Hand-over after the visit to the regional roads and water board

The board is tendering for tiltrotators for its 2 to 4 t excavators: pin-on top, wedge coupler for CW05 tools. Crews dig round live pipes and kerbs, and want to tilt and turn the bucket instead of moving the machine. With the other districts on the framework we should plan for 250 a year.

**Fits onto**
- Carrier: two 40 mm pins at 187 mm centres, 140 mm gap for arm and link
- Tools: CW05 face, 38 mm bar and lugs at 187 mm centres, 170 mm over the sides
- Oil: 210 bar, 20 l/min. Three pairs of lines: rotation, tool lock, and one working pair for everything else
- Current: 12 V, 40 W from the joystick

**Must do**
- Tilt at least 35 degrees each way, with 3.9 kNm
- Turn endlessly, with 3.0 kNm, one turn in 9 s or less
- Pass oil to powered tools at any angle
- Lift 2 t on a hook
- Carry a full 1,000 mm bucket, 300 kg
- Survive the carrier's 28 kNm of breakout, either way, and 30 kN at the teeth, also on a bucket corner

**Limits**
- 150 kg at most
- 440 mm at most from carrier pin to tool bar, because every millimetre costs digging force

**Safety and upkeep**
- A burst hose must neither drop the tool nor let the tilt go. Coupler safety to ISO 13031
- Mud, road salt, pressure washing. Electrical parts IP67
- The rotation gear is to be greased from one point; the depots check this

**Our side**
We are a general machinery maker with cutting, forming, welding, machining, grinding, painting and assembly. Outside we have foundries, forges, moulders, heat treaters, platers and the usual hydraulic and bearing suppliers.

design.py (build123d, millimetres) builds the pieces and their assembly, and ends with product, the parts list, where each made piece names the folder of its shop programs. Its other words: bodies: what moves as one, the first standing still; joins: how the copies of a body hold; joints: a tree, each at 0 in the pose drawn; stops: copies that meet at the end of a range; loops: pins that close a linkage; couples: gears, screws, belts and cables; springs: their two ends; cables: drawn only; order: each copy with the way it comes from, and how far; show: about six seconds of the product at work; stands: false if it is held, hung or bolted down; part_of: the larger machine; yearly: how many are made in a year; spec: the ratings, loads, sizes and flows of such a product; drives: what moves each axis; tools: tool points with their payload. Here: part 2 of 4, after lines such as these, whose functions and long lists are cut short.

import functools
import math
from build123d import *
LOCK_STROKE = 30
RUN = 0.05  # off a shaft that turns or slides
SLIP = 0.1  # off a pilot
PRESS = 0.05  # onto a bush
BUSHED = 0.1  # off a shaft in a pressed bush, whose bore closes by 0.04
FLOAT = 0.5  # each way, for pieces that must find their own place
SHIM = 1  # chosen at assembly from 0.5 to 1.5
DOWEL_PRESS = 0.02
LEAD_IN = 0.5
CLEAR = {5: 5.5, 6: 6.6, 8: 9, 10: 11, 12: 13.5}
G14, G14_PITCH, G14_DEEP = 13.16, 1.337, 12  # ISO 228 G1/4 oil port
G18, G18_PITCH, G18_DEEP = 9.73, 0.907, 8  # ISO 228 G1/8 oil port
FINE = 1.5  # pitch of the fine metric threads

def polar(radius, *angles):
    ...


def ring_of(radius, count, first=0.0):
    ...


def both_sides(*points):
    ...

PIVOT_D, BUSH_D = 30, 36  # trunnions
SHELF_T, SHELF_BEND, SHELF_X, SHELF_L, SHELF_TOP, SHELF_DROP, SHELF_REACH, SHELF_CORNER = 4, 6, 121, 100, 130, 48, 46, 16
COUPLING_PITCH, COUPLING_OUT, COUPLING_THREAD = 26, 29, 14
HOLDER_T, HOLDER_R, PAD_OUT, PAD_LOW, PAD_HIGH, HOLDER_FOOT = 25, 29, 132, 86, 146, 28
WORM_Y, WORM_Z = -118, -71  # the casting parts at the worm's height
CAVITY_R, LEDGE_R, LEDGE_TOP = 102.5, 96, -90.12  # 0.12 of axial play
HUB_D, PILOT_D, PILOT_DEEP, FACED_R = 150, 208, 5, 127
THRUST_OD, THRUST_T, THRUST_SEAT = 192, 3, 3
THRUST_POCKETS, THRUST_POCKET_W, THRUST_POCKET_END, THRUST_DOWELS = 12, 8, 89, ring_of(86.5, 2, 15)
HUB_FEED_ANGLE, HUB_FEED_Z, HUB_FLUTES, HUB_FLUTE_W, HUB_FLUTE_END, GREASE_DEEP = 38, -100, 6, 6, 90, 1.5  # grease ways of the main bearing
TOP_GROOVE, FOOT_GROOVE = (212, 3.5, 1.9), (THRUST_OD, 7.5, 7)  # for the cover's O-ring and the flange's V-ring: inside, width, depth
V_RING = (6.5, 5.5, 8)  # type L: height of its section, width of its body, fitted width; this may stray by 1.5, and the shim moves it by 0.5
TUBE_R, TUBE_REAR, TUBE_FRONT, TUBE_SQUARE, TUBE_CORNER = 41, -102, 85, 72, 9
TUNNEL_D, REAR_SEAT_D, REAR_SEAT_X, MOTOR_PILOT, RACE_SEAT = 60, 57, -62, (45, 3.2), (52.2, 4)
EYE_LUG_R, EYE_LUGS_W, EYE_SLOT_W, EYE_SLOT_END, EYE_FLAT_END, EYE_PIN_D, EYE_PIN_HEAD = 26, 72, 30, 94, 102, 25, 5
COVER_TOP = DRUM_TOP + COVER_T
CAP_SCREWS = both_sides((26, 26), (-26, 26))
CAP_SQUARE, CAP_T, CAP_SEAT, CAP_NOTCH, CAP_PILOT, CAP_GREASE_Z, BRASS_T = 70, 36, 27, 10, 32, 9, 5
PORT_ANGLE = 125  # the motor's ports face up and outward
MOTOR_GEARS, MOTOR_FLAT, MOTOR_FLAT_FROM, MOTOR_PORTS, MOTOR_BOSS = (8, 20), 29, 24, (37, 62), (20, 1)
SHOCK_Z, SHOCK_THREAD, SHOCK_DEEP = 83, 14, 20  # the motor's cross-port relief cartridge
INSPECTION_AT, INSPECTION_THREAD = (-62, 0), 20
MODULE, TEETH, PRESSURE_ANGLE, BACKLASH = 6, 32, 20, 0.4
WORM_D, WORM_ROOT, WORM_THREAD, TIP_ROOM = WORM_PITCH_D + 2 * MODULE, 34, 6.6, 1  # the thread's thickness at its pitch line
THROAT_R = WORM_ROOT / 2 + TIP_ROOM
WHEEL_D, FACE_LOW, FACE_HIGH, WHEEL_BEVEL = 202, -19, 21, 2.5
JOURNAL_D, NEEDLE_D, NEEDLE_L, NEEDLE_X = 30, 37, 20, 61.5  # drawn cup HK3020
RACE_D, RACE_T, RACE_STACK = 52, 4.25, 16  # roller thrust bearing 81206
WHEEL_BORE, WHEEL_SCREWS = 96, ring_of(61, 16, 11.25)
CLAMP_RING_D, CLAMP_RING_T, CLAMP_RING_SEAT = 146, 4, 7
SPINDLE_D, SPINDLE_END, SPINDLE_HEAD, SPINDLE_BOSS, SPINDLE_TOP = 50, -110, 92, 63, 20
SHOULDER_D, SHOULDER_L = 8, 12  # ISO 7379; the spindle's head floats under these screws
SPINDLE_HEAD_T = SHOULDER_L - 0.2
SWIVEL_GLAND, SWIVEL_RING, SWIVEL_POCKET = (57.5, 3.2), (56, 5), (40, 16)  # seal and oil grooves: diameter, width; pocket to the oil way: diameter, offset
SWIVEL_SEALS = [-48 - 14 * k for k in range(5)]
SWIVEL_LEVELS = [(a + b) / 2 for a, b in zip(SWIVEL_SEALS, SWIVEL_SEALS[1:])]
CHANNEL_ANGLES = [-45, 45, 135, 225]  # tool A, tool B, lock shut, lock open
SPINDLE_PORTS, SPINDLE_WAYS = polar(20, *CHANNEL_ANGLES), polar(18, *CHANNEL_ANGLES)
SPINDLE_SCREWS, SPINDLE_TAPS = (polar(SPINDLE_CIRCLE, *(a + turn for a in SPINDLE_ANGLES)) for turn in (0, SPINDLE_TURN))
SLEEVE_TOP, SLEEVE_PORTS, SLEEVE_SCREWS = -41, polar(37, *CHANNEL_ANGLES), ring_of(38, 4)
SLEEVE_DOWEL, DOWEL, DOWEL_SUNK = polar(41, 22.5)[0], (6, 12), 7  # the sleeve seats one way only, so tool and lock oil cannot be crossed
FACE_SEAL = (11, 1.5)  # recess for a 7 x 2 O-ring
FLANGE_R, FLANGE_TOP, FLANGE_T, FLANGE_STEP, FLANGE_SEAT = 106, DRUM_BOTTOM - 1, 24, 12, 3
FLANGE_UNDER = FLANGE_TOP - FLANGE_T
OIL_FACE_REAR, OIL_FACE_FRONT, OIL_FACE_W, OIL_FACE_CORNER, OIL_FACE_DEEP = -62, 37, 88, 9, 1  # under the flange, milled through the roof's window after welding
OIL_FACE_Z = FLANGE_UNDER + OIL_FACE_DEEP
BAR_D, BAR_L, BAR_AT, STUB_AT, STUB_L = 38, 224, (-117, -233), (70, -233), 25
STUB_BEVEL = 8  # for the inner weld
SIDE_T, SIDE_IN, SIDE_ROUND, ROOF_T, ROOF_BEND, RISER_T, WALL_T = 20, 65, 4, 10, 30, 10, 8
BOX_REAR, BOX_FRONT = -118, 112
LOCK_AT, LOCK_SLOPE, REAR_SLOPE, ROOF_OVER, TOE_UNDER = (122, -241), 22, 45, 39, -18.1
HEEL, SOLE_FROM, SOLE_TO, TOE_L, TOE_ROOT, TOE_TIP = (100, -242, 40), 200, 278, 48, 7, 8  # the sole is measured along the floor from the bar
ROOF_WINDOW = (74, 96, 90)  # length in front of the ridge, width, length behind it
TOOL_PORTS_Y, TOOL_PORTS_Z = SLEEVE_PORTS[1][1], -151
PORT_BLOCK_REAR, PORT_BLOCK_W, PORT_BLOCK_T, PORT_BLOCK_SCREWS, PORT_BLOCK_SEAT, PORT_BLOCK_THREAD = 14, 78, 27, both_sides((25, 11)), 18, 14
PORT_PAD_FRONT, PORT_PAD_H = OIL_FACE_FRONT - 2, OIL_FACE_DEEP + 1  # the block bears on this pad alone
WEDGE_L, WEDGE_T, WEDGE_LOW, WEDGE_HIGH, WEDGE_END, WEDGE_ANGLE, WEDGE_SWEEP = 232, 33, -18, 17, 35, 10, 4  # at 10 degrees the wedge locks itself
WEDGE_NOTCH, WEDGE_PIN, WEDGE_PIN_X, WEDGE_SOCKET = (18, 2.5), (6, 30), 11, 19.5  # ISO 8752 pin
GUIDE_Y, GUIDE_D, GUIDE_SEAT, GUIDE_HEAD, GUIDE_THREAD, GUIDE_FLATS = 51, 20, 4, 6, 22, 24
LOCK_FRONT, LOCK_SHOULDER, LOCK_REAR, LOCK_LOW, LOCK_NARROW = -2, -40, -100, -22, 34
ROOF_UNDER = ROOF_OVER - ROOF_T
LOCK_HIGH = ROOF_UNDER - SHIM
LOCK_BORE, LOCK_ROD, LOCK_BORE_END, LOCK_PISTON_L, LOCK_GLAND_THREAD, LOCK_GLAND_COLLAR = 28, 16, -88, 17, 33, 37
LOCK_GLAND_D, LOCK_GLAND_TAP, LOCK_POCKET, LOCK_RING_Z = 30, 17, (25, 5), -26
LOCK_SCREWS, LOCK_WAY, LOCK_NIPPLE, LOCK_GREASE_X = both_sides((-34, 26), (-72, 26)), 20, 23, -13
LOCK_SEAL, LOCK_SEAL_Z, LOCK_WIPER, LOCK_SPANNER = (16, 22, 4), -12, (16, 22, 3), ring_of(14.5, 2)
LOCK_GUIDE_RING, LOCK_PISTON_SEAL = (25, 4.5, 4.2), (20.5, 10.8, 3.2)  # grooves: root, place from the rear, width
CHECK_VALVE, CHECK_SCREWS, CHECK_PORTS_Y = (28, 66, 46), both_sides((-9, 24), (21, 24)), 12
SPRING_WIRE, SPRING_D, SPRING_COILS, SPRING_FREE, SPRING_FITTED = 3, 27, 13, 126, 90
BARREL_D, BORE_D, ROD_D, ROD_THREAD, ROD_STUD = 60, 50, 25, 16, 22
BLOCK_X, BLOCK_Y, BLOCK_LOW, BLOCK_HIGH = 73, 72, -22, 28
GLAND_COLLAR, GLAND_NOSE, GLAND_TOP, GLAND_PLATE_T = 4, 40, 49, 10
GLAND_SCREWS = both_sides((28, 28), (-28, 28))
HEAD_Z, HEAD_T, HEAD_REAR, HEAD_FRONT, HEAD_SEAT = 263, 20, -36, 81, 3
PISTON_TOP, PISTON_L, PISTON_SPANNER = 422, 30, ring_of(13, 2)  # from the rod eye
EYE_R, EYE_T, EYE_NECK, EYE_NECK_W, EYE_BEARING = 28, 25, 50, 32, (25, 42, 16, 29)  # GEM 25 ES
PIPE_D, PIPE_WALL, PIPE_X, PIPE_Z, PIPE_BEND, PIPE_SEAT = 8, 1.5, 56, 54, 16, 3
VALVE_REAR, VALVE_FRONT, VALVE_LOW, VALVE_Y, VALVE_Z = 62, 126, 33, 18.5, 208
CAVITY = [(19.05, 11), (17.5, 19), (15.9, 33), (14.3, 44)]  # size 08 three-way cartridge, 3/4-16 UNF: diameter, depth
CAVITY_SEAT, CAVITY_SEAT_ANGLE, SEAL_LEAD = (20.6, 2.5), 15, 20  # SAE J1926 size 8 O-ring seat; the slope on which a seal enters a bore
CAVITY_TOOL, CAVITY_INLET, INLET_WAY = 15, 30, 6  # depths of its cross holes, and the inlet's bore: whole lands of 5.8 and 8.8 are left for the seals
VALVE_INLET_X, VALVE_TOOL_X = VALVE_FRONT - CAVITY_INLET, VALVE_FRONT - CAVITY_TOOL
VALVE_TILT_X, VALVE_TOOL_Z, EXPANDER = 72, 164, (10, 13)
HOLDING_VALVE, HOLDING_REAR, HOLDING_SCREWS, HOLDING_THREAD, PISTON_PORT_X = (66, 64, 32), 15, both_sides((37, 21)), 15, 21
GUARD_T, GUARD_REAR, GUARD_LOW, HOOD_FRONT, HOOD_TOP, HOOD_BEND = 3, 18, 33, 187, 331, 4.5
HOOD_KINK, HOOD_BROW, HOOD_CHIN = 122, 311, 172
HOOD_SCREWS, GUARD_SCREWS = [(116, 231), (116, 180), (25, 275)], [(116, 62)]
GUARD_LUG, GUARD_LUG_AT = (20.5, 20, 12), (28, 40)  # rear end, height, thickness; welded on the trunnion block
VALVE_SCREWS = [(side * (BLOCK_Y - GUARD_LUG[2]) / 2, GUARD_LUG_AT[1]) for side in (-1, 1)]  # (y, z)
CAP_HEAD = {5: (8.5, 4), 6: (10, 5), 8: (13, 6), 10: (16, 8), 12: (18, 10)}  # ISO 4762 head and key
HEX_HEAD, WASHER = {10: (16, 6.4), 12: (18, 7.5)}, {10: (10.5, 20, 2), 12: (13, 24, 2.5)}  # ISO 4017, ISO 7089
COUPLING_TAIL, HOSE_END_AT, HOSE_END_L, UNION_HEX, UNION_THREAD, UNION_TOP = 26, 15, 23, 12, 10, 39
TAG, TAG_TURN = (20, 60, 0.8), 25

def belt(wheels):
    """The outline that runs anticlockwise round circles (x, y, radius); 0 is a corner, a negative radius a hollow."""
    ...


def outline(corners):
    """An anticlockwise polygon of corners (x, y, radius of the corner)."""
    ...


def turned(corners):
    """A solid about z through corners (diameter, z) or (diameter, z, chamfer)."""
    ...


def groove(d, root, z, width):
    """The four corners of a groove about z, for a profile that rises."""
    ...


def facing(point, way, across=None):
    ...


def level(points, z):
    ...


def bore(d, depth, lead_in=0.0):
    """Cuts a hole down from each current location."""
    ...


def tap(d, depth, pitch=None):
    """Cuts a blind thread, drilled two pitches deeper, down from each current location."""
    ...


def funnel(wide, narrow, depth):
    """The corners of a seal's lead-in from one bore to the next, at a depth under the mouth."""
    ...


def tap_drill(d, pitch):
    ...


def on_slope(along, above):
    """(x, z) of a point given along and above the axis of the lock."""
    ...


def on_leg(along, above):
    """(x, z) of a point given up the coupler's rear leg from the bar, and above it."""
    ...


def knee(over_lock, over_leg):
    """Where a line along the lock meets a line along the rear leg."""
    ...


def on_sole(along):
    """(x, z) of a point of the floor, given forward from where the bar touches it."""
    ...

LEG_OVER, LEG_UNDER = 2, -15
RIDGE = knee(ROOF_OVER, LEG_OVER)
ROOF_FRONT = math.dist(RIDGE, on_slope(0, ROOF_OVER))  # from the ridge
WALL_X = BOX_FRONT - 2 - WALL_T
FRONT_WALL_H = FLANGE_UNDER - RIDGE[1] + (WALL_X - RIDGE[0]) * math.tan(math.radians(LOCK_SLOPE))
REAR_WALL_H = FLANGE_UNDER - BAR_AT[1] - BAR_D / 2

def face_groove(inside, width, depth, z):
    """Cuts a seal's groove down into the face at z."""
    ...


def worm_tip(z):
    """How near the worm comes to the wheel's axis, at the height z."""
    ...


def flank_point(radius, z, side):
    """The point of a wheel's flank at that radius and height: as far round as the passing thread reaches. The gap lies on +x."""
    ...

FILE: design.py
def gap_section(z):
    """Flank, round root and flank of a gap in the wheel, at the height z."""
    low, high = worm_tip(z) + 0.7 - abs(z) / 40, WHEEL_D / 2 + 2.5
    a, b = (Edge.make_spline([flank_point(low + (high - low) * k / 4, z, side) for k in range(5)]) for side in (-1, 1))
    middle = (a @ 0 + b @ 0) / 2
    bottom = Vector(middle.X, middle.Y).normalized() * (worm_tip(z) - TIP_ROOM) + Vector(0, 0, z)
    return a, Edge.make_three_point_arc(b @ 0, bottom, a @ 0), b


WHEEL_FOOT = FLANGE_TOP - FLANGE_SEAT - WORM_Z
WHEEL_HUB, GAP_SECTIONS = HUB_D - 2 * RUN, (-22, -20, -17, -13, -7, 0, 7, 13, 17, 20, 22)


def wheel_blank():
    floor = FACE_HIGH - CLAMP_RING_SEAT
    rim = [(2 * LEDGE_R, FACE_LOW), (WHEEL_D, FACE_LOW + WHEEL_BEVEL), (WHEEL_D, FACE_HIGH, LEAD_IN)]
    seat = [(CLAMP_RING_D + 0.5, FACE_HIGH, LEAD_IN), (CLAMP_RING_D + 0.5, floor), (WHEEL_BORE, floor, 1)]
    return turned([(WHEEL_BORE, WHEEL_FOOT, 1), (WHEEL_HUB, WHEEL_FOOT, 1), *groove(WHEEL_HUB, WHEEL_HUB - 2 * GREASE_DEEP, HUB_FEED_Z - WORM_Z, 4), (WHEEL_HUB, FACE_LOW), *rim, *seat])


def make_worm_wheel():
    """Throated, of bronze, and in line contact with the worm. Its hub and underside are the main bearing's wearing faces.

    The gaps are milled with a round root and run in with the worm, in place of worm hobbing
    """
    gap = Solid.make_loft([Wire([a, Edge.make_line(a @ 1, b @ 1), b, root]) for a, root, b in map(gap_section, GAP_SECTIONS)])
    flute = WHEEL_HUB / 2 - GREASE_DEEP + HUB_FLUTE_W / 2
    with BuildPart() as wheel:
        add(wheel_blank())
        Torus(-WORM_Y, THROAT_R, mode=Mode.SUBTRACT)
        with Locations(*level(WHEEL_SCREWS, FACE_HIGH)):
            bore(CLEAR[12], FACE_HIGH - WHEEL_FOOT)
        with BuildSketch(Plane.XY.offset(WHEEL_FOOT)):  # grease runs from the hub's groove down to the thrust ring, and up and out over the ledge
            with PolarLocations((flute + HUB_FLUTE_END) / 2, HUB_FLUTES):
                SlotCenterToCenter(HUB_FLUTE_END - flute, HUB_FLUTE_W)
        extrude(amount=GREASE_DEEP + FACE_LOW - WHEEL_FOOT, mode=Mode.SUBTRACT)
        with PolarLocations(0, TEETH, 180 / TEETH):
            add(gap, mode=Mode.SUBTRACT, clean=False)
    return wheel.part


def make_clamp_ring():
    """It spreads the load of the screws' heads over the bronze"""
    with BuildPart() as ring:
        with BuildSketch():
            Circle(CLAMP_RING_D / 2)
            Circle(WHEEL_BORE / 2 + 0.5, mode=Mode.SUBTRACT)
            with Locations(*WHEEL_SCREWS):
                Circle(CLEAR[12] / 2, mode=Mode.SUBTRACT)
        extrude(amount=CLAMP_RING_T)
    return ring.part


def make_thrust_ring():
    inner, outer = HUB_D + 1, THRUST_OD - 0.4
    with BuildPart() as ring:
        add(turned([(inner, 0), (outer, 0), (outer, THRUST_T, LEAD_IN), (inner, THRUST_T, LEAD_IN)]))
        with BuildSketch(Plane.XY.offset(THRUST_T)):  # grease pockets, facing up and open toward the hub
            with PolarLocations(THRUST_POCKET_END - 10, THRUST_POCKETS):
                SlotCenterToCenter(20, THRUST_POCKET_W)
        extrude(amount=-1, mode=Mode.SUBTRACT)
        with Locations(*level(THRUST_DOWELS, THRUST_T)):
            bore(6.5, THRUST_T)
    return ring.part


def make_thrust_shim():
    """Sets the main bearing's axial play."""
    with BuildPart() as shim:
        with BuildSketch():
            Circle(THRUST_OD / 2 - 0.5)
            Circle(HUB_D / 2 + 0.5, mode=Mode.SUBTRACT)
            with Locations(*THRUST_DOWELS):
                Circle(6.5 / 2, mode=Mode.SUBTRACT)
        extrude(amount=SHIM)
    return shim.part


def make_worm_shim():
    """Sets the worm's end float."""
    with BuildPart() as shim:
        with BuildSketch():
            RectangleRounded(CAP_SQUARE, CAP_SQUARE, TUBE_CORNER)
            Circle(REAR_SEAT_D / 2 + 0.25, mode=Mode.SUBTRACT)
            with Locations(*CAP_SCREWS):
                Circle(CLEAR[10] / 2, mode=Mode.SUBTRACT)
        extrude(amount=SHIM)
    return shim.part


# ---- Swivel
def spindle_blank():
    end = SPINDLE_END - COVER_TOP
    nose = [(d, end - z) for d, z in funnel(SPINDLE_D, SPINDLE_D - 2.5, 0)]
    return turned([(0, end), (nose[1][0], end), (SPINDLE_D, nose[1][1]), (SPINDLE_D, 0), (SPINDLE_HEAD, 0), (SPINDLE_HEAD, SPINDLE_HEAD_T, 1),
                   (SPINDLE_BOSS, SPINDLE_HEAD_T), (SPINDLE_BOSS, SPINDLE_TOP, 1), (0, SPINDLE_TOP)])


SPINDLE_MOUTHS = [facing((x, y, z - COVER_TOP), (x, y, 0)) for (x, y), z in zip(polar(SPINDLE_D / 2, *CHANNEL_ANGLES), SWIVEL_LEVELS)]


def make_swivel_spindle():
    """The seals run on its plain, chromed shank. The sleeve guides it; the screws on the cover only keep it from turning."""
    with BuildPart() as spindle:
        add(spindle_blank())
        with Locations(*level(SPINDLE_PORTS, SPINDLE_TOP)):
            tap(G14, G14_DEEP, G14_PITCH)
        for (x, y), z in zip(SPINDLE_WAYS, SWIVEL_LEVELS):
            with Locations((x, y, SPINDLE_TOP)):
                bore(8, SPINDLE_TOP + COVER_TOP - z + 2)
        with Locations(*SPINDLE_MOUTHS):
            bore(5, 8, 1)
        with Locations(*level(SPINDLE_SCREWS, SPINDLE_HEAD_T)):
            bore(SHOULDER_D + 2 * FLOAT, SPINDLE_HEAD_T)
    return spindle.part


SLEEVE_FOOT = FLANGE_TOP - FLANGE_SEAT
SLEEVE_L, SLEEVE_D, SLEEVE_BORE = SLEEVE_TOP - SLEEVE_FOOT, WHEEL_BORE - SLIP, SPINDLE_D + SLIP


def sleeve_blank():
    grooves = sorted([(z, *SWIVEL_GLAND) for z in SWIVEL_SEALS] + [(z, *SWIVEL_RING) for z in SWIVEL_LEVELS])
    inside = [corner for z, d, width in grooves for corner in groove(SLEEVE_BORE, d, z - SLEEVE_FOOT, width)]
    return turned([(SLEEVE_BORE, 0, LEAD_IN), (SLEEVE_D, 0, LEAD_IN), (SLEEVE_D, SLEEVE_L, 1.5), (SLEEVE_BORE, SLEEVE_L, 1), *inside[::-1]])


def make_swivel_sleeve():
    """A pocket joins each oil groove to its way, so that no drilling needs a plug."""
    with BuildPart() as sleeve:
        add(sleeve_blank())
        for (x, y), z, pocket in zip(SLEEVE_PORTS, SWIVEL_LEVELS, polar(SWIVEL_POCKET[1], *CHANNEL_ANGLES)):
            with Locations(facing((x, y, 0), (0, 0, -1))):
                bore(*FACE_SEAL)
                bore(6, z - SLEEVE_FOOT + 3)
            with Locations((*pocket, z - SLEEVE_FOOT)):
                Cylinder(SWIVEL_POCKET[0] / 2, SWIVEL_RING[1], mode=Mode.SUBTRACT)
        with Locations(*level(SLEEVE_SCREWS, SLEEVE_L)):
            bore(CLEAR[8], SLEEVE_L)
        with Locations(facing((*SLEEVE_DOWEL, 0), (0, 0, -1))):
            bore(DOWEL[0] + 0.2, DOWEL_SUNK, LEAD_IN)
    return sleeve.part


# ---- Coupler
def flange_outline():
    with BuildSketch() as sketch:
        Circle(FLANGE_R)
        with Locations(((BOX_REAR + BOX_FRONT) / 2, 0)):
            RectangleRounded(BOX_FRONT - BOX_REAR, 2 * (SIDE_IN + RISER_T), 6)
    return sketch.face()


def oil_face():
    return Pos((OIL_FACE_REAR + OIL_FACE_FRONT) / 2, 0) * outline([(x * (OIL_FACE_FRONT - OIL_FACE_REAR) / 2, y * OIL_FACE_W / 2, OIL_FACE_CORNER) for x, y in ((-1, -1), (1, -1), (1, 1), (-1, 1))])


def make_flange():
    with BuildPart() as flange:
        with BuildSketch():
            add(flange_outline())
        extrude(amount=FLANGE_T - FLANGE_STEP)
        Cylinder(FLANGE_R, FLANGE_T, align=(Align.CENTER, Align.CENTER, Align.MIN))
        with Locations((0, 0, FLANGE_T)):
            bore(HUB_D, FLANGE_SEAT, LEAD_IN)
        for points, d in ((WHEEL_SCREWS, 12), (SLEEVE_SCREWS, 8), (SLEEVE_PORTS, 6)):
            with Locations(*level(points, FLANGE_T)):
                bore(d, FLANGE_T)
        with Locations(*level(THRUST_DOWELS, FLANGE_T)):
            bore(DOWEL[0] - DOWEL_PRESS, 10)
        with Locations((*SLEEVE_DOWEL, FLANGE_T - FLANGE_SEAT)):
            bore(DOWEL[0] - DOWEL_PRESS, DOWEL_SUNK)
        face_groove(*FOOT_GROOVE, FLANGE_T)
        with BuildSketch():  # one flat seat for the port block's O-rings and the two banjos
            add(oil_face())
        extrude(amount=OIL_FACE_DEEP, mode=Mode.SUBTRACT)
        with Locations(*[facing((x, y, OIL_FACE_DEEP), (0, 0, -1)) for x, y in SLEEVE_PORTS[2:]]):
            tap(G18, G18_DEEP, G18_PITCH)
        with Locations(*[facing((x, y, OIL_FACE_DEEP), (0, 0, -1)) for x, y in PORT_BLOCK_SCREWS]):
            tap(8, PORT_BLOCK_THREAD)
    return flange.part


def side_outline():
    return outline([(*on_leg(0, LEG_OVER), 0), (*on_leg(0, LEG_UNDER), 0), (*knee(LOCK_LOW - 1, LEG_UNDER), 10), (28, -228, 30), (*on_sole(SOLE_FROM), HEEL[2]),
                    (*on_sole(SOLE_TO), 0), (*on_slope(TOE_L, TOE_UNDER), TOE_TIP), (*on_slope(0, TOE_UNDER), TOE_ROOT), (*on_slope(0, ROOF_OVER), 0), (*RIDGE, ROOF_BEND + ROOF_T)])


def side_plate(outer):
    """outer: the face whose edges are rounded, 0 the lower and -1 the upper."""
    with BuildPart() as side:
        with BuildSketch():
            add(side_outline())
            with Locations(BAR_AT):
                Circle(BAR_D / 2 + 0.1, mode=Mode.SUBTRACT)
            with Locations(STUB_AT):
                Circle((BAR_D + SLIP) / 2, mode=Mode.SUBTRACT)
        extrude(amount=SIDE_T)
        rim = side.faces().sort_by(Axis.Z)[outer].outer_wire().edges()
        fillet([e for e in rim if math.dist((e.center().X, e.center().Y), BAR_AT) > BAR_D / 2 + 1 and not on_toe(e.center())], SIDE_ROUND)
    return side.part


def on_toe(point):
    """Whether a point lies on the faces that the wedge slides on and stops against."""
    along, _, above = (LOCK_PLACE.inverse() * Pos(point.X, 0, point.Y)).position
    return along > TOE_L - TOE_TIP or along > -0.5 and above > TOE_UNDER - 0.5


def make_right_side_plate():
    return side_plate(-1)


def make_left_side_plate():
    return side_plate(0)


def make_roof_plate():
    """Bent over the ridge, between the side plates; it lies as in the coupler."""
    front, width, rear = ROOF_WINDOW
    with BuildPart() as roof:
        with BuildSketch(Plane.XZ):
            add(outline([(*on_leg(BAR_D / 2, LEG_OVER), 0), (*on_leg(BAR_D / 2, LEG_OVER - ROOF_T), 0), (*knee(ROOF_UNDER, LEG_OVER - ROOF_T), ROOF_BEND),
                         (*on_slope(0, ROOF_UNDER), 0), (*on_slope(0, ROOF_OVER), 0), (*RIDGE, ROOF_BEND + ROOF_T)]))
        extrude(amount=SIDE_IN, both=True)
        top = Plane(LOCK_PLACE * Pos(-ROOF_FRONT, 0, ROOF_OVER))  # window for the hoses, run right through the bend
        leg = Plane(origin=(RIDGE[0], 0, RIDGE[1]), x_dir=(-math.cos(math.radians(REAR_SLOPE)), 0, -math.sin(math.radians(REAR_SLOPE))), z_dir=(-math.sin(math.radians(REAR_SLOPE)), 0, math.cos(math.radians(REAR_SLOPE))))
        for plane, length in ((top, front), (leg, rear)):
            with BuildSketch(plane):
                add(outline([(0, -width / 2, 0), (length, -width / 2, 10), (length, width / 2, 10), (0, width / 2, 0)]))
            extrude(amount=-2 * ROOF_T, mode=Mode.SUBTRACT)
        with Locations(*[LOCK_PLACE * Pos(x, y, ROOF_OVER) for x, y in LOCK_SCREWS]):
            bore(8, ROOF_T)
    return roof.part


LOCK_PLACE = Pos(LOCK_AT[0], 0, LOCK_AT[1]) * Rot(0, LOCK_SLOPE, 0)


def make_riser():
    front = RIDGE[1] - (BOX_FRONT - RIDGE[0]) * math.tan(math.radians(LOCK_SLOPE))
    with BuildPart() as riser:
        with BuildSketch():
            add(outline([(BOX_FRONT, FLANGE_UNDER, 0), (BOX_REAR, FLANGE_UNDER, 0), (BAR_AT[0] - 11, BAR_AT[1], 0), (*on_leg(0, LEG_OVER), 0), (*RIDGE, ROOF_BEND + ROOF_T), (BOX_FRONT, front, 0)]))
            with Locations(BAR_AT):
                Circle(BAR_D / 2 + 0.1, mode=Mode.SUBTRACT)
        extrude(amount=RISER_T)
    return riser.part


def make_front_wall():
    with BuildPart() as wall:
        with BuildSketch():
            Rectangle(2 * SIDE_IN, FRONT_WALL_H, align=(Align.CENTER, Align.MAX))
            RectangleRounded(PORT_BLOCK_W + 3, 2 * (PORT_BLOCK_T + 3), 3, mode=Mode.SUBTRACT)
        extrude(amount=WALL_T)
    return wall.part

def make_port_block():
    """It leads the two tool channels from the flange to the couplings in front."""
    front, z = WALL_X + WALL_T, TOOL_PORTS_Z - OIL_FACE_Z
    with BuildPart() as block:
        with Locations((PORT_BLOCK_REAR, 0, 0)):
            Box(front - PORT_BLOCK_REAR, PORT_BLOCK_W, PORT_BLOCK_T, align=(Align.MIN, Align.CENTER, Align.MAX))
        with Locations((PORT_PAD_FRONT, 0, 0)):
            Box(front, PORT_BLOCK_W, PORT_PAD_H, align=(Align.MIN, Align.CENTER, Align.MAX), mode=Mode.SUBTRACT)
        for x, y in SLEEVE_PORTS[:2]:
            with Locations((x, y, 0)):
                bore(*FACE_SEAL)
                bore(6, -z)
            with Locations(facing((front, y, z), (1, 0, 0))):
                tap(COUPLING_THREAD, COUPLING_TAIL + 1, FINE)
                bore(8, front - x + 3)
        with Locations(*[facing((x, y, -PORT_BLOCK_T), (0, 0, -1)) for x, y in PORT_BLOCK_SCREWS]):
            bore(14.5, PORT_BLOCK_T - PORT_BLOCK_SEAT)
            bore(CLEAR[8], PORT_BLOCK_T)
    return block.part


def make_rear_wall():
    with BuildPart() as wall:
        with BuildSketch():
            Rectangle(2 * SIDE_IN, REAR_WALL_H, align=(Align.CENTER, Align.MAX))
            with Locations((0, -REAR_WALL_H / 2)):  # hand hole
                SlotOverall(80, 36, mode=Mode.SUBTRACT)
        extrude(amount=WALL_T)
    return wall.part


def make_cross_bar():
    return turned([(0, -BAR_L / 2), (BAR_D, -BAR_L / 2, 1.5), (BAR_D, BAR_L / 2, 1.5), (0, BAR_L / 2)])


def make_lug():
    """It runs through the side plate at full size. Under 75 kN of reversed breakout it bends with 175 MPa; its welds, flush in the bevel and a 4 mm fillet outside, bear 165."""
    return turned([(0, -SIDE_T), (BAR_D, -SIDE_T, STUB_BEVEL), (BAR_D, STUB_L, 2), (0, STUB_L)])


def wedge_outline():
    half, end = WEDGE_L / 2, WEDGE_T - WEDGE_SWEEP
    return outline([(0, -half, 1), (end, -half, 2), (WEDGE_T, -half + 42, 30), (WEDGE_T, half - 42, 30), (end, half, 2), (0, half, 1)])


WEDGE_THIN = WEDGE_HIGH - (WEDGE_T + 2) * math.tan(math.radians(WEDGE_ANGLE))


def make_wedge():
    """Its tapered ends go under the hooks of the tool, and it floats down onto the toes. x runs along the lock."""
    with BuildPart() as wedge:
        with BuildSketch(Plane.XY.offset(WEDGE_LOW)):
            add(wedge_outline())
        extrude(amount=WEDGE_HIGH - WEDGE_LOW)
        for side in (-1, 1):
            with BuildSketch(Plane.XZ.offset(side * WEDGE_L / 2)):
                Polygon((0, WEDGE_THIN), (WEDGE_T + 2, WEDGE_HIGH), (0, WEDGE_HIGH), align=None)
            extrude(amount=WEDGE_END, dir=(0, side, 0), mode=Mode.SUBTRACT)
        with BuildSketch(Plane.XZ):  # clears the roots of the toes
            Polygon((0, WEDGE_LOW), (TOE_ROOT, WEDGE_LOW), (0, WEDGE_LOW + TOE_ROOT), align=None)
        extrude(amount=WEDGE_L, both=True, mode=Mode.SUBTRACT)
        with Locations((WEDGE_T / 2, 0, WEDGE_HIGH)):  # room for the grease gun
            Box(WEDGE_T + 2, WEDGE_NOTCH[0], 2 * WEDGE_NOTCH[1], mode=Mode.SUBTRACT)
        with Locations(*[facing((0, side * GUIDE_Y, 0), (-1, 0, 0)) for side in (-1, 1)]):
            bore(GUIDE_D + 0.5, GUIDE_SEAT)
            bore(CLEAR[12], WEDGE_T)
        with Locations(facing((0, 0, 0), (-1, 0, 0))):
            bore(LOCK_ROD + 3 * FLOAT, WEDGE_SOCKET, LEAD_IN)
        with Locations((WEDGE_PIN_X, 0, WEDGE_HIGH)):
            bore(WEDGE_PIN[0], WEDGE_HIGH - WEDGE_LOW)
    return wedge.part


def lock_block_outline():
    wide = SIDE_IN - 0.5
    side = [(LOCK_REAR, -LOCK_NARROW, 0), (LOCK_SHOULDER, -LOCK_NARROW, 0), (LOCK_SHOULDER, -wide, 0), (LOCK_FRONT, -wide, 0)]
    return outline(side + [(x, -y, r) for x, y, r in side[::-1]])


LOCK_PORT_X = LOCK_SHOULDER + 1 + LOCK_POCKET[1] / 2  # round the gland's nose, where no seal passes over it
LOCK_STEPS = [(tap_drill(LOCK_GLAND_THREAD, FINE), LOCK_GLAND_D, LOCK_GLAND_TAP + 2 * FINE), (LOCK_GLAND_D, LOCK_BORE, LOCK_FRONT - LOCK_SHOULDER - 1)]


def make_lock_block():
    """Cylinder and guides of the tool lock in one block. x runs along the lock"""
    with BuildPart() as block:
        with BuildSketch(Plane.XY.offset(LOCK_LOW)):
            add(lock_block_outline())
        extrude(amount=LOCK_HIGH - LOCK_LOW)
        with Locations(facing((LOCK_FRONT, 0, 0), (1, 0, 0))):
            bore(LOCK_GLAND_COLLAR + 0.5, 3)
            tap(LOCK_GLAND_THREAD, LOCK_GLAND_TAP, FINE)
            floor = LOCK_BORE_END - LOCK_FRONT
            add(turned([(0, 0), (LOCK_STEPS[0][0], 0), *funnel(*LOCK_STEPS[0]), *funnel(*LOCK_STEPS[1]), (LOCK_BORE, floor), (0, floor)][::-1]), mode=Mode.SUBTRACT)
        with Locations(*[facing((LOCK_FRONT, side * GUIDE_Y, 0), (1, 0, 0)) for side in (-1, 1)]):
            bore(GUIDE_D + 2 * FLOAT, LOCK_FRONT - LOCK_SHOULDER, LEAD_IN)
        with Locations(*level(LOCK_SCREWS, LOCK_HIGH)):
            bore(CLEAR[8], LOCK_HIGH - LOCK_LOW)
        # oil ways to both sides of the piston
        for z, depth in ((0, LOCK_BORE_END - LOCK_REAR + 2), (LOCK_WAY, LOCK_PORT_X - LOCK_REAR + 2.5)):
            with Locations(facing((LOCK_REAR, 0, z), (-1, 0, 0))):
                bore(6, depth)
        with Locations(facing((LOCK_PORT_X, 0, LOCK_WAY + 1 - LOCK_POCKET[0] / 2), (1, 0, 0))):
            Cylinder(LOCK_POCKET[0] / 2, LOCK_POCKET[1], mode=Mode.SUBTRACT)
        with Locations(*[facing((LOCK_REAR, y, z), (-1, 0, 0)) for z, y in CHECK_SCREWS]):
            tap(6, 10)
        # grease goes from the nipple along a channel under the roof to both guides
        with Locations(facing((LOCK_FRONT, 0, LOCK_NIPPLE), (1, 0, 0))):
            tap(6, 7)
            bore(3, LOCK_FRONT - LOCK_GREASE_X + 1)
        with BuildSketch(Plane.XY.offset(LOCK_HIGH)):
            with Locations((LOCK_GREASE_X - 1.5, 0)):
                SlotCenterToCenter(2 * GUIDE_Y, 4, rotation=90)
        extrude(amount=-4.5, mode=Mode.SUBTRACT)
        with Locations(*level(both_sides((LOCK_GREASE_X - 1.5, GUIDE_Y)), LOCK_HIGH)):
            bore(3, LOCK_HIGH - 6)
    return block.part


def make_lock_shim():
    """Between block and roof: it centres the floating rods in their guides when the wedge lies on the toes."""
    with BuildPart() as shim:
        with BuildSketch():
            add(lock_block_outline())
            with Locations(*LOCK_SCREWS):
                Circle(CLEAR[8] / 2, mode=Mode.SUBTRACT)
        extrude(amount=SHIM)
    return shim.part


def make_lock_gland():
    """z runs along the lock, from the block's front face"""
    end, d, rod, wiper, deep = LOCK_SHOULDER - LOCK_FRONT, LOCK_GLAND_D - RUN, LOCK_ROD + SLIP, LOCK_WIPER[1], LOCK_WIPER[2] + 1
    nose, relief = end + 1 + LOCK_POCKET[1], LOCK_GLAND_THREAD - 2.5
    with BuildPart() as gland:
        add(turned([(rod, end, LEAD_IN), (25, end, LEAD_IN), (25, nose), (d, nose, 1), *groove(d, LOCK_GLAND_D - 3.2, LOCK_RING_Z, 2.7), (d, -16), (LOCK_GLAND_THREAD, -16, 1), (LOCK_GLAND_THREAD, -6),
                    (relief, -6), (relief, -3), (LOCK_GLAND_COLLAR, -3), (LOCK_GLAND_COLLAR, 0, LEAD_IN), (wiper, 0), (wiper, -deep), (rod, -deep),
                    *groove(rod, LOCK_SEAL[1], LOCK_SEAL_Z, LOCK_SEAL[2] + 0.5)[::-1]]))
        with Locations(*level(LOCK_SPANNER, 0)):  # for a pin spanner
            bore(3, 1.6)
    return gland.part


LOCK_PISTON_REAR = LOCK_SHOULDER - LOCK_STROKE - LOCK_PISTON_L
LOCK_EYE_D = WEDGE_PIN[0] + 4 * FLOAT
LOCK_EYE = facing((-LOCK_ROD / 2, 0, WEDGE_PIN_X - 2 * FLOAT), (-1, 0, 0))  # the pin bears on its far side


def make_lock_piston():
    """Piston and rod in one; the wedge floats on its cross hole. z runs along the lock, from the wedge's back"""
    rear, front, d, end = LOCK_PISTON_REAR, LOCK_PISTON_REAR + LOCK_PISTON_L, LOCK_BORE - 0.3, WEDGE_SOCKET - FLOAT
    grooves = [corner for root, z, width in (LOCK_GUIDE_RING, LOCK_PISTON_SEAL) for corner in groove(d, root, rear + z, width)]
    with BuildPart() as piston:
        add(turned([(0, rear), (d, rear, LEAD_IN), *grooves, (d, front - 2, LEAD_IN), (22, front - 2), (22, front), (LOCK_ROD, front), (LOCK_ROD, end - 3), (LOCK_ROD - 2, end), (0, end)]))
        with Locations(LOCK_EYE):
            bore(LOCK_EYE_D, LOCK_ROD)
    return piston.part


def make_guide_rod():
    rear, d = LOCK_SHOULDER - SPRING_FITTED, GUIDE_D
    with BuildPart() as rod:
        add(turned([(0, rear - GUIDE_HEAD), (SPRING_D, rear - GUIDE_HEAD, 1), (SPRING_D, rear), (d, rear), (d, GUIDE_SEAT, 1), (0, GUIDE_SEAT)]))
        with Locations((0, 0, GUIDE_SEAT)):
            tap(12, GUIDE_THREAD)
        with Locations(*level(both_sides((0, GUIDE_FLATS / 2 + 5)), rear - GUIDE_HEAD / 2)):  # for a spanner
            Box(SPRING_D, 10, GUIDE_HEAD + 2, mode=Mode.SUBTRACT)
    return rod.part


def make_lock_spring():
    inner = SPRING_D - 2 * SPRING_WIRE
    return turned([(inner, 0), (SPRING_D, 0), (SPRING_D, SPRING_FITTED), (inner, SPRING_FITTED)])


# ---- Tilt cylinder
BARREL_LOW, BARREL_HIGH = BLOCK_LOW + GLAND_COLLAR, HEAD_Z + HEAD_SEAT


def make_barrel():
    with BuildPart() as barrel:
        add(turned([(BORE_D, BARREL_LOW, 1.5), (BARREL_D, BARREL_LOW, LEAD_IN), (BARREL_D, BARREL_HIGH, LEAD_IN), (BORE_D, BARREL_HIGH)]))
        with Locations(facing((BARREL_D / 2, 0, PIPE_Z), (1, 0, 0))):
            bore(PIPE_D + 0.2, PIPE_SEAT)
            bore(PIPE_D - 2 * PIPE_WALL, 8)
    return barrel.part


TRUNNION_END = BLOCK_X / 2 + 0.5 + HOLDER_T


def make_trunnion_block():
    d = PIVOT_D - BUSHED
    with BuildPart() as block:
        with BuildSketch(Plane.XY.offset(BLOCK_LOW)):
            Rectangle(BLOCK_X, BLOCK_Y)
        extrude(amount=BLOCK_HIGH - BLOCK_LOW)
        add(Rot(0, 90, 0) * turned([(0, -TRUNNION_END), (d, -TRUNNION_END, 1), (d, TRUNNION_END, 1), (0, TRUNNION_END)]))
        with Locations(facing((0, 0, BLOCK_LOW), (0, 0, -1))):
            bore(BARREL_D + 0.2, BLOCK_HIGH - BLOCK_LOW)
        with Locations(*[facing((x, y, BLOCK_LOW), (0, 0, -1)) for x, y in GLAND_SCREWS]):
            tap(8, 18)
        for side in (-1, 1):  # grease ways to the bushes
            with Locations(facing((side * TRUNNION_END, 0, 0), (side, 0, 0))):
                bore(6, 7)
                bore(5, HOLDER_T / 2 + 2)
            with Locations(facing((side * (TRUNNION_END - HOLDER_T / 2), d / 2, 0), (0, 1, 0))):
                bore(3, d / 2)
    return block.part


def head_outline():
    half = BLOCK_Y / 2
    return outline([(HEAD_REAR, -half, 4), (HEAD_FRONT, -half, 2), (HEAD_FRONT, half, 2), (HEAD_REAR, half, 4)])


HEAD_OIL = [(PISTON_PORT_X, 0), (PIPE_X, 0), *both_sides((VALVE_TILT_X, VALVE_Y))]


def make_cylinder_head():
    with BuildPart() as head:
        with BuildSketch():
            add(head_outline())
        extrude(amount=HEAD_T)
        for x, d in ((0, BARREL_D), (PIPE_X, PIPE_D)):
            with Locations(facing((x, 0, 0), (0, 0, -1))):
                bore(d + 0.2, HEAD_SEAT)
        with Locations(*level(HOLDING_SCREWS, HEAD_T)):
            tap(8, HOLDING_THREAD)
        for points, d in ((HEAD_OIL, 5), ([(VALVE_TILT_X, 0)], CLEAR[8])):
            with Locations(*level(points, HEAD_T)):
                bore(d, HEAD_T)
        x, z = HOOD_SCREWS[2]
        with Locations(*[facing((x, side * BLOCK_Y / 2, z - HEAD_Z), (0, side, 0)) for side in (-1, 1)]):
            tap(6, 9.5)
    return head.part


def make_transfer_pipe():
    """Takes oil from the head down to the rod side."""
    start = (BARREL_D / 2 - PIPE_SEAT, 0, PIPE_Z)
    with BuildPart() as pipe:
        with BuildLine():
            FilletPolyline(start, (PIPE_X, 0, PIPE_Z), (PIPE_X, 0, BARREL_HIGH), radius=PIPE_BEND)
        with BuildSketch(Plane(origin=start, z_dir=(1, 0, 0))):
            Circle(PIPE_D / 2)
            Circle(PIPE_D / 2 - PIPE_WALL, mode=Mode.SUBTRACT)
        sweep()
    return pipe.part


GLAND_END = BLOCK_LOW - GLAND_PLATE_T - 2
GLAND_RING_Z, GLAND_SEAL_Z, WIPER = 0, 22, (25, 33, 5)


def make_gland():
    d, rod = BORE_D - RUN, ROD_D + SLIP
    return turned([(WIPER[1], GLAND_END), (GLAND_NOSE, GLAND_END, 1), (GLAND_NOSE, BLOCK_LOW), (BARREL_D, BLOCK_LOW), (BARREL_D, BARREL_LOW), (d, BARREL_LOW), *groove(d, 45, GLAND_RING_Z, 4),
                   (d, GLAND_TOP, 1.5), (rod, GLAND_TOP, LEAD_IN), *groove(rod, 33, GLAND_SEAL_Z, 6)[::-1], (rod, GLAND_END + WIPER[2]), (WIPER[1], GLAND_END + WIPER[2])])


def make_gland_plate():
    with BuildPart() as plate:
        with BuildSketch():
            RectangleRounded(BLOCK_X, BLOCK_Y, 4)
            Circle(GLAND_NOSE / 2 + 0.25, mode=Mode.SUBTRACT)
        extrude(amount=GLAND_PLATE_T)
        with Locations(*level(GLAND_SCREWS, GLAND_PLATE_T)):
            bore(CLEAR[8], GLAND_PLATE_T)
    return plate.part


PISTON_SEAL, PISTON_SEAL_Z, PISTON_TAP = (40, 50, 10), 17.5, 23.5


def make_piston():
    """Its thread is blind, so that no oil passes along it."""
    d, nose = BORE_D - 2 * RUN, 44
    with BuildPart() as piston:
        add(turned([(0, 0), (nose, 0, LEAD_IN), (nose, 8), (d, 8, LEAD_IN), *groove(d, PISTON_SEAL[0], PISTON_SEAL_Z, PISTON_SEAL[2] + 0.2), (d, PISTON_L - 3, LEAD_IN),
                    (nose - 8, PISTON_L - 3), (nose - 8, PISTON_L, LEAD_IN), (0, PISTON_L)]))
        with Locations(facing((0, 0, 0), (0, 0, -1))):
            tap(ROD_THREAD, PISTON_TAP, FINE)
        with Locations(*level(PISTON_SPANNER, PISTON_L)):  # for a pin spanner
            bore(4, 5)
    return piston.part


ROD_L = PISTON_TOP - PISTON_L - EYE_NECK


def make_piston_rod():
    stud = [(ROD_D, 0, 1), (ROD_THREAD - 2.4, 0), (ROD_THREAD - 2.4, 3), (ROD_THREAD, 3), (ROD_THREAD, ROD_STUD, 1.2), (0, ROD_STUD)]
    return turned([(c[0], -c[1], *c[2:]) for c in stud[::-1]] + [(c[0], ROD_L + c[1], *c[2:]) for c in stud])


def make_rod_eye():
    half = EYE_NECK_W / 2
    with BuildPart() as eye:
        with BuildSketch():
            add(belt([(0, 0, EYE_R), (half + 16, 38, -16), (half, EYE_NECK, 0), (-half, EYE_NECK, 0), (-half - 16, 38, -16)]))
        extrude(amount=EYE_T)
        with Locations((0, 0, EYE_T)):
            bore(EYE_BEARING[1] - PRESS, EYE_T, LEAD_IN)
        with Locations(facing((0, EYE_NECK, EYE_T / 2), (0, 1, 0))):
            bore(ROD_THREAD, EYE_NECK - 10)
    return eye.part


def make_eye_pin():
    """DIN 471 groove at the far end."""
    d, clip = EYE_PIN_D - RUN, -EYE_LUGS_W - 0.85
    with BuildPart() as pin:
        add(turned([(0, clip - 4), (d, clip - 4, 1.5), *groove(d, 23.9, clip, 1.3), (d, 0), (34, 0), (34, EYE_PIN_HEAD, 1), (0, EYE_PIN_HEAD)]))
        with Locations((0, 0, EYE_PIN_HEAD)):  # grease way to the bearing
            bore(6, 7)
            bore(5, EYE_PIN_HEAD + EYE_LUGS_W / 2 + 2)
        with Locations(facing((d / 2, 0, -EYE_LUGS_W / 2), (1, 0, 0))):
            bore(3, d / 2)
    return pin.part


CAVITY_MOUTH = CAVITY_SEAT[0] - 2 * CAVITY_SEAT[1] * math.tan(math.radians(CAVITY_SEAT_ANGLE))
CAVITY_STEPS = [(wide, narrow, depth) for (wide, depth), (narrow, _) in zip(CAVITY[1:], CAVITY[2:])]


def make_valve_block():
    """Two three-way cartridges send the work lines to the tilt cylinder or, energised, to the tool"""
    with BuildPart() as block:
        with Locations((VALVE_REAR, 0, VALVE_LOW)):
            Box(VALVE_FRONT - VALVE_REAR, BLOCK_Y, HEAD_Z - VALVE_LOW, align=(Align.MIN, Align.CENTER, Align.MIN))
        for side in (-1, 1):
            y = side * VALVE_Y
            with Locations(facing((VALVE_FRONT, y, VALVE_Z), (1, 0, 0))):
                for d, depth in CAVITY + [(8, VALVE_FRONT - VALVE_TILT_X + 3)]:
                    bore(d, depth)
                for cone in ([(CAVITY_SEAT[0], 0), (CAVITY_MOUTH, -CAVITY_SEAT[1])], *[funnel(*step) for step in CAVITY_STEPS]):
                    add(turned([(0, cone[1][1]), *cone[::-1], (0, cone[0][1])]), mode=Mode.SUBTRACT)
            with Locations((VALVE_TILT_X, y, HEAD_Z)):
                bore(*FACE_SEAL)
                bore(6, HEAD_Z - VALVE_Z)
            with Locations((VALVE_INLET_X, y, HEAD_Z)):
                tap(G14, G14_DEEP, G14_PITCH)
                bore(INLET_WAY, HEAD_Z - VALVE_Z)
            with Locations((VALVE_TOOL_X, y, HEAD_Z)):
                bore(EXPANDER[0], EXPANDER[1] + 0.5)
                bore(8, HEAD_Z - VALVE_TOOL_Z)
            with Locations(facing((VALVE_FRONT, y, VALVE_TOOL_Z), (1, 0, 0))):
                bore(G14, 10)
                bore(tap_drill(G14, G14_PITCH), VALVE_FRONT - VALVE_TOOL_X)
            with Locations(*[facing((x, side * BLOCK_Y / 2, z), (0, side, 0)) for x, z in HOOD_SCREWS[:2] + GUARD_SCREWS]):
                tap(6, 9.5)
        with Locations((VALVE_TILT_X, 0, HEAD_Z)):
            tap(8, 20)
        with Locations(*[facing((VALVE_FRONT, y, z), (1, 0, 0)) for y, z in VALVE_SCREWS]):
            bore(CLEAR[6], VALVE_FRONT - VALVE_REAR)
    return block.part


def make_guard():
    with BuildPart() as guard:
        with BuildSketch():
            top = HEAD_Z + HEAD_T
            add(outline([(GUARD_REAR, GUARD_LOW, 4), (VALVE_FRONT, GUARD_LOW, 4), (VALVE_FRONT, top, 2), (GUARD_REAR, top, 2)]))
            with Locations(*HOOD_SCREWS, *GUARD_SCREWS, GUARD_LUG_AT):
                Circle(CLEAR[6] / 2, mode=Mode.SUBTRACT)
        extrude(amount=GUARD_T)
    return guard.part


def make_guard_lug():
    """It takes the guard's lower rear screw, along y, and a screw of the valve block in its front end."""
    rear, high, t = GUARD_LUG
    with BuildPart() as lug:
        with Locations((rear, 0, BLOCK_HIGH)):
            Box(VALVE_REAR - rear, t, high, align=(Align.MIN, Align.CENTER, Align.MIN))
        with Locations(facing((GUARD_LUG_AT[0], t / 2, GUARD_LUG_AT[1]), (0, 1, 0))):
            bore(6, t)
        with Locations(facing((VALVE_REAR, 0, GUARD_LUG_AT[1]), (1, 0, 0))):
            tap(6, 13)
    return lug.part


def make_hood_side():
    with BuildPart() as side:
        with BuildSketch():
            add(outline([(103, 137, 5), (124, 137, 5), (HOOD_FRONT, HOOD_CHIN, 0), (HOOD_FRONT, HOOD_BROW, HOOD_BEND + GUARD_T), (HOOD_KINK, HOOD_TOP, HOOD_BEND + GUARD_T),
                         (GUARD_REAR, HOOD_TOP, 0), (GUARD_REAR, 268, 3), (103, 268, 20)]))
            with Locations(*HOOD_SCREWS):
                Circle(CLEAR[6] / 2, mode=Mode.SUBTRACT)
        extrude(amount=GUARD_T)
    return side.part


HOOD_SLOPE = math.degrees(math.atan2(HOOD_TOP - HOOD_BROW, HOOD_FRONT - HOOD_KINK))
HOOD_W = BLOCK_Y + 2 * GUARD_T


def make_hood_strip():
    """Roof and front of the hood, between its sides; it lies as on the cylinder."""
    t, r = GUARD_T, HOOD_BEND
    kink, brow = (t * math.tan(math.radians(a / 2)) for a in (HOOD_SLOPE, 90 - HOOD_SLOPE))
    with BuildPart() as strip:
        with BuildSketch(Plane.XZ):
            add(outline([(HOOD_FRONT, HOOD_CHIN, 0), (HOOD_FRONT, HOOD_BROW, r + t), (HOOD_KINK, HOOD_TOP, r + t), (GUARD_REAR, HOOD_TOP, 0),
                         (GUARD_REAR, HOOD_TOP - t, 0), (HOOD_KINK - kink, HOOD_TOP - t, r), (HOOD_FRONT - t, HOOD_BROW - brow, r), (HOOD_FRONT - t, HOOD_CHIN, 0)]))
        extrude(amount=HOOD_W / 2, both=True)
    return strip.part


# ---- Standard parts and bought units
def hexagon(af, z, height, mode=Mode.ADD):
    add(Pos(0, 0, z) * Solid.extrude(Face(Wire.make_polygon(level(ring_of(af / math.sqrt(3), 6), 0))), (0, 0, height)), mode=mode)


def shank(d, length):
    return [(0, -length), (d, -length, 0.6), (d, 0)]


@functools.cache
def cap_screw(d, length):
    head, key = CAP_HEAD[d]
    with BuildPart() as screw:
        add(turned([*shank(d, length), (head, 0), (head, d, d / 10), (0, d)]))
        hexagon(key, 0.45 * d, d, Mode.SUBTRACT)
    return screw.part


def hex_bolt(d, length):
    af, high = HEX_HEAD[d]
    with BuildPart() as bolt:
        hexagon(af, 0, high)
        add(turned([(0, 0), (af + 4, 0), (af + 4, high, 2), (0, high)]), mode=Mode.INTERSECT)
        add(turned([*shank(d, length), (0, 0)]))
    return bolt.part


def set_screw(d, length):
    with BuildPart() as screw:
        add(turned([*shank(d, length), (0, 0)]))
        hexagon(d / 2, -0.39 * length, length, Mode.SUBTRACT)
    return screw.part


def make_shoulder_screw():
    """ISO 7379; the end of its shoulder lies on z = 0."""
    top = SHOULDER_L + 5.5
    with BuildPart() as screw:
        add(turned([(0, -11), (6, -11, 0.6), (6, -2.6), (4.6, -2.6), (4.6, 0), (SHOULDER_D, 0), (SHOULDER_D, SHOULDER_L), (13, SHOULDER_L), (13, top, LEAD_IN), (0, top)]))
        hexagon(4, top - 3.3, 4, Mode.SUBTRACT)
    return screw.part


def make_spring_pin():
    d, length = WEDGE_PIN
    with BuildPart() as pin:
        add(turned([(0.6 * d, 0), (d, 0, LEAD_IN), (d, length, LEAD_IN), (0.6 * d, length)]))
        Box(d, 0.7, length, align=(Align.MAX, Align.CENTER, Align.MIN), mode=Mode.SUBTRACT)
    return pin.part


def make_expander_plug():
    """A ribbed sleeve that its ball swells into the hole; its top lies on z = 0."""
    d, length = EXPANDER[0] + PRESS, EXPANDER[1]
    with BuildPart() as plug:
        add(turned([(0, -length), (d, -length, LEAD_IN), (d, 0), (0.75 * d, 0), (0.75 * d, -length / 3), (0, -length / 3)]))
        with Locations((0, 0, -0.45 * d)):
            Sphere(0.4 * d)
    return plug.part


def make_needle_cup():
    lip, inside = JOURNAL_D + 1, NEEDLE_D - 2
    return turned([(lip, 0), (NEEDLE_D, 0, LEAD_IN), (NEEDLE_D, NEEDLE_L, LEAD_IN), (lip, NEEDLE_L), *groove(lip, inside, NEEDLE_L / 2, NEEDLE_L - 2)[::-1]])


def make_needle_cage():
    return turned([(JOURNAL_D, 1.1, 0.3), (NEEDLE_D - 2 - RUN, 1.1), (NEEDLE_D - 2 - RUN, NEEDLE_L - 1.1), (JOURNAL_D, NEEDLE_L - 1.1, 0.3)])


def make_housing_race():
    """The housing washer of a thrust bearing with its cage of rollers."""
    inner, top = JOURNAL_D + 2, RACE_STACK - RACE_T
    return turned([(inner, 0), (RACE_D, 0, LEAD_IN), (RACE_D, RACE_T), (RACE_D - 2, RACE_T), (RACE_D - 2, top), (inner, top)])


def make_shaft_race():
    return turned([(JOURNAL_D, RACE_STACK - RACE_T), (RACE_D, RACE_STACK - RACE_T), (RACE_D, RACE_STACK, LEAD_IN), (JOURNAL_D, RACE_STACK, LEAD_IN)])


def flat_ring(inner, outer, t):
    return turned([(inner, 0), (outer, 0), (outer, t), (inner, t)])


def washer(d):
    return flat_ring(*WASHER[d])


def o_ring(inner, cord):
    with BuildPart() as ring:
        Torus((inner + cord) / 2, cord / 2)
    return ring.part


def dowel(d, length):
    return turned([(0, 0), (d, 0, d / 10), (d, length, d / 10), (0, length)])


def thin_nut(d, af, t):
    with BuildPart() as nut:
        hexagon(af, 0, t)
        add(turned([(d, 0), (af + 4, 0, t / 4), (af + 4, t, t / 4), (d, t)]), mode=Mode.INTERSECT)
    return nut.part


def grease_nipple(d, af):
    """DIN 71412 A"""
    with BuildPart() as nipple:
        add(turned([(0, -5.5), (d, -5.5, 0.6), (d, 0), (6, 0), (6, 3), (4.9, 4.4), (4.9, 5.8), (6.5, 6.8), (6.5, 7.9), (3.2, 10.5), (0, 10.5)]))
        with Locations(Rot(0, 0, 30)):
            hexagon(af, 0, 3)
        with Locations(facing((0, 0, -5.5), (0, 0, -1))):
            bore(2.5, 8.5)
    return nipple.part


def make_nipple_cap():
    return turned([(6, 3.2), (13, 3.2), (13, 5), (10, 5), (10, 13, 2), (0, 13), (0, 10.6), (6, 10.6)])


def make_inspection_plug():
    with BuildPart() as plug:
        add(turned([*shank(INSPECTION_THREAD, 14), (25, 0), (25, 4, LEAD_IN), (0, 4)]))
        hexagon(10, -3.5, 8, Mode.SUBTRACT)
    return plug.part


def make_relief_valve():
    with BuildPart() as valve:
        add(turned([*shank(G18, G18_DEEP - 1), (10, 0), (10, 12), (8, 12), (8, 16, 1), (0, 16)]))
        hexagon(11, 0, 7)
        with Locations((0, 0, 16)):
            bore(3, 3)
    return valve.part


def make_circlip():
    """DIN 471, 25 x 1.2"""
    inner = 23.9 / 2
    with BuildPart() as ring:
        with BuildSketch():
            with Locations((0, 0.6)):
                Circle(inner + 2.4)
            with Locations((0, -inner - 1.5)):
                RectangleRounded(12.2, 5, 1.5)
            Circle(inner, mode=Mode.SUBTRACT)
            Rectangle(4.2, 3 * inner, align=(Align.CENTER, Align.MAX), mode=Mode.SUBTRACT)
            with Locations((-4.1, -inner - 1.8), (4.1, -inner - 1.8)):
                Circle(1, mode=Mode.SUBTRACT)
        extrude(amount=1.2)
    return ring.part


def u_cup(rod, outer, high):
    """A rod seal with its lips as moulded; they open toward +z."""
    middle = (rod + outer) / 2
    return turned([(rod + 0.4, 0), (outer - 0.4, 0), (outer + 0.6, 0.8 * high), (outer - 1, high), (middle + 1.6, high), (middle, 0.55 * high), (middle - 1.6, high), (rod + 1, high), (rod - 0.6, 0.8 * high)])


def wiper(rod, outer, high):
    return turned([(rod + 2, 0), (outer, 0), (outer, high), (rod + 3, high), (rod + 1.5, high + 2), (rod, high + 2)])


def make_v_ring():
    """As fitted: its body is stretched from 171 onto the flange, and its lip leans out against the housing. Spent grease lifts the lip; soil presses it shut"""
    high, body, fitted = V_RING
    inner, outer = FOOT_GROOVE[0], FOOT_GROOVE[0] + 2 * high
    return turned([(inner, 0), (outer, 0), (outer, 0.6 * body), (inner + 4, 0.8 * body), (outer + 0.5, fitted - 0.7), (outer - 0.5, fitted + 0.3), (inner, body)])


def make_piston_seal():
    inner, outer, width = PISTON_SEAL
    return turned([(inner, -width / 2), (outer, -width / 2), (outer + 1.4, -2), (outer + 1.4, 2), (outer, width / 2), (inner, width / 2)])


def slide_seal(inner, outer, width):
    """A double-acting seal as moulded, for a groove of these sizes."""
    half = width / 2 - 0.2
    return turned([(inner - 0.5, -half, 0.4), (outer + 0.5, -half, 0.4), (outer + 0.5, half, 0.4), (inner - 0.5, half, 0.4)])


def make_guide_ring():
    root, _, width = LOCK_GUIDE_RING
    with BuildPart() as ring:
        add(turned([(root, 0.1 - width / 2), (LOCK_BORE - RUN, 0.1 - width / 2), (LOCK_BORE - RUN, width / 2 - 0.1), (root, width / 2 - 0.1)]))
        Box(LOCK_BORE, 1.5, width, align=(Align.MIN, Align.CENTER, Align.CENTER), mode=Mode.SUBTRACT)
    return ring.part


def make_eye_ball():
    inner, _, _, width = EYE_BEARING
    with BuildPart() as ball:
        Sphere(17.75)
        add(turned([(inner, -width / 2 + 2), (40, -width / 2 + 2), (40, width / 2 - 2), (inner, width / 2 - 2)]), mode=Mode.INTERSECT)
        add(turned([(inner, -width / 2), (29, -width / 2), (29, width / 2), (inner, width / 2)]))
    return ball.part


def make_eye_race():
    _, outer, width, _ = EYE_BEARING
    with BuildPart() as race:
        add(turned([(0, -width / 2), (outer, -width / 2, LEAD_IN), (outer, width / 2, LEAD_IN), (0, width / 2)]))
        Sphere(17.8, mode=Mode.SUBTRACT)
    return race.part


def elbow(stud, length, af, high, reach, body):
    """A swivelling port elbow; its outlet points along x."""
    with BuildPart() as fitting:
        add(turned([*shank(stud, length), (body, 0), (body, high + body / 2, body / 5), (0, high + body / 2)]))
        hexagon(af, 0, high / 3.5)
        with BuildPart(mode=Mode.PRIVATE) as arm:
            add(turned([(0, 0), (body - 1, 0), (body - 1, 0.6 * reach), (body, 0.6 * reach), (body, reach, LEAD_IN), (0, reach)]))
            hexagon(1.2 * body, 0.72 * body, 0.26 * reach)
        add(facing((0, 0, high), (1, 0, 0), (0, 1, 0)) * Rot(0, 0, 90) * arm.part)
    return fitting.part


def make_bulkhead_union():
    """ISO 8434-1, 8 L: the carrier's hoses screw on in place of the caps."""
    top = UNION_HEX + UNION_THREAD
    with BuildPart() as union:
        add(turned([*shank(COUPLING_THREAD, COUPLING_TAIL), (COUPLING_THREAD, top, 0.8), (10.1, top), (8, top - 5), (8, top - 7), (0, top - 7)]))
        hexagon(19, 0, UNION_HEX)
    return union.part


def make_dust_cap():
    high = UNION_TOP - UNION_HEX
    return turned([(COUPLING_THREAD, 0), (17, 0), (17, 4), (21, 4), (21, 7), (17, 7), (17, UNION_THREAD + 3), (11, high, 1.5), (0, high), (0, UNION_THREAD + 1), (COUPLING_THREAD, UNION_THREAD + 1)])

def make_quick_coupling():
    """ISO 7241 A plug, size 1/4."""
    with BuildPart() as plug:
        add(turned([*shank(COUPLING_THREAD, COUPLING_TAIL), (17, 0), (17, 22, 1.5), (13.5, 22), (13.5, 26), (11, 27), (11, 30), (13.5, 31), (11.8, 33), (11.8, 40, 1), (0, 40)]))
        hexagon(19, 0, 11)
    return plug.part


def make_hose_end():
    """Union nut and the stub of its pipe; the nut's mouth lies on z = 0."""
    deep = COUPLING_TAIL - HOSE_END_AT
    with BuildPart() as end:
        add(turned([(0, 0), (13, 0), (13, HOSE_END_L, 1.5), (0, HOSE_END_L)]))
        hexagon(17, 0, 15)
        with Locations(facing((0, 0, 0), (0, 0, -1))):
            bore(COUPLING_THREAD, deep + 1)
    return end.part


def make_tag():
    """Its eye is clamped by a bulkhead nut; the flag hangs outside."""
    half, length, t, out = TAG[0] / 2, TAG[1], TAG[2], SHELF_REACH - COUPLING_OUT
    with BuildPart() as tag:
        with BuildSketch():
            add(outline([(-half, -out, 0), (half, -out, 0), (half, half, 8), (-half, half, 8)]))
            Circle(COUPLING_THREAD / 2 + 0.2, mode=Mode.SUBTRACT)
        extrude(amount=-t)
        with BuildSketch(Plane.XZ.offset(out)):
            add(outline([(-half, 0, 0), (-half, -length, 3), (half, -length, 3), (half, 0, 0)]))
        extrude(amount=t)
    return tag.part


def banjo(stud, length, af, eye, reach, ferrule):
    """Banjo bolt, eye and crimped ferrule; the ferrule points along x."""
    neck = 0.6 * ferrule
    with BuildPart() as fitting:
        add(turned([*shank(stud, length), (af, 0), (af + 3, 4), (af + 3, eye - 4), (af, eye), (0, eye)]))
        hexagon(af, eye, 6)
        add(facing((0, 0, eye / 2 + 0.5), (1, 0, 0)) * turned([(0, 0), (neck, 0), (neck, af + 1), (ferrule, af + 1, 1), (ferrule, reach, 1), (0, reach)]))
    return fitting.part


def on_motor_flat(z):
    return facing((*polar(MOTOR_FLAT + MOTOR_BOSS[1], PORT_ANGLE)[0], z), (*polar(1, PORT_ANGLE)[0], 0), (*polar(1, PORT_ANGLE - 90)[0], 0))


MOTOR_PORT_PLACES, SHOCK_PLACE = [on_motor_flat(z) for z in MOTOR_PORTS], on_motor_flat(SHOCK_Z)
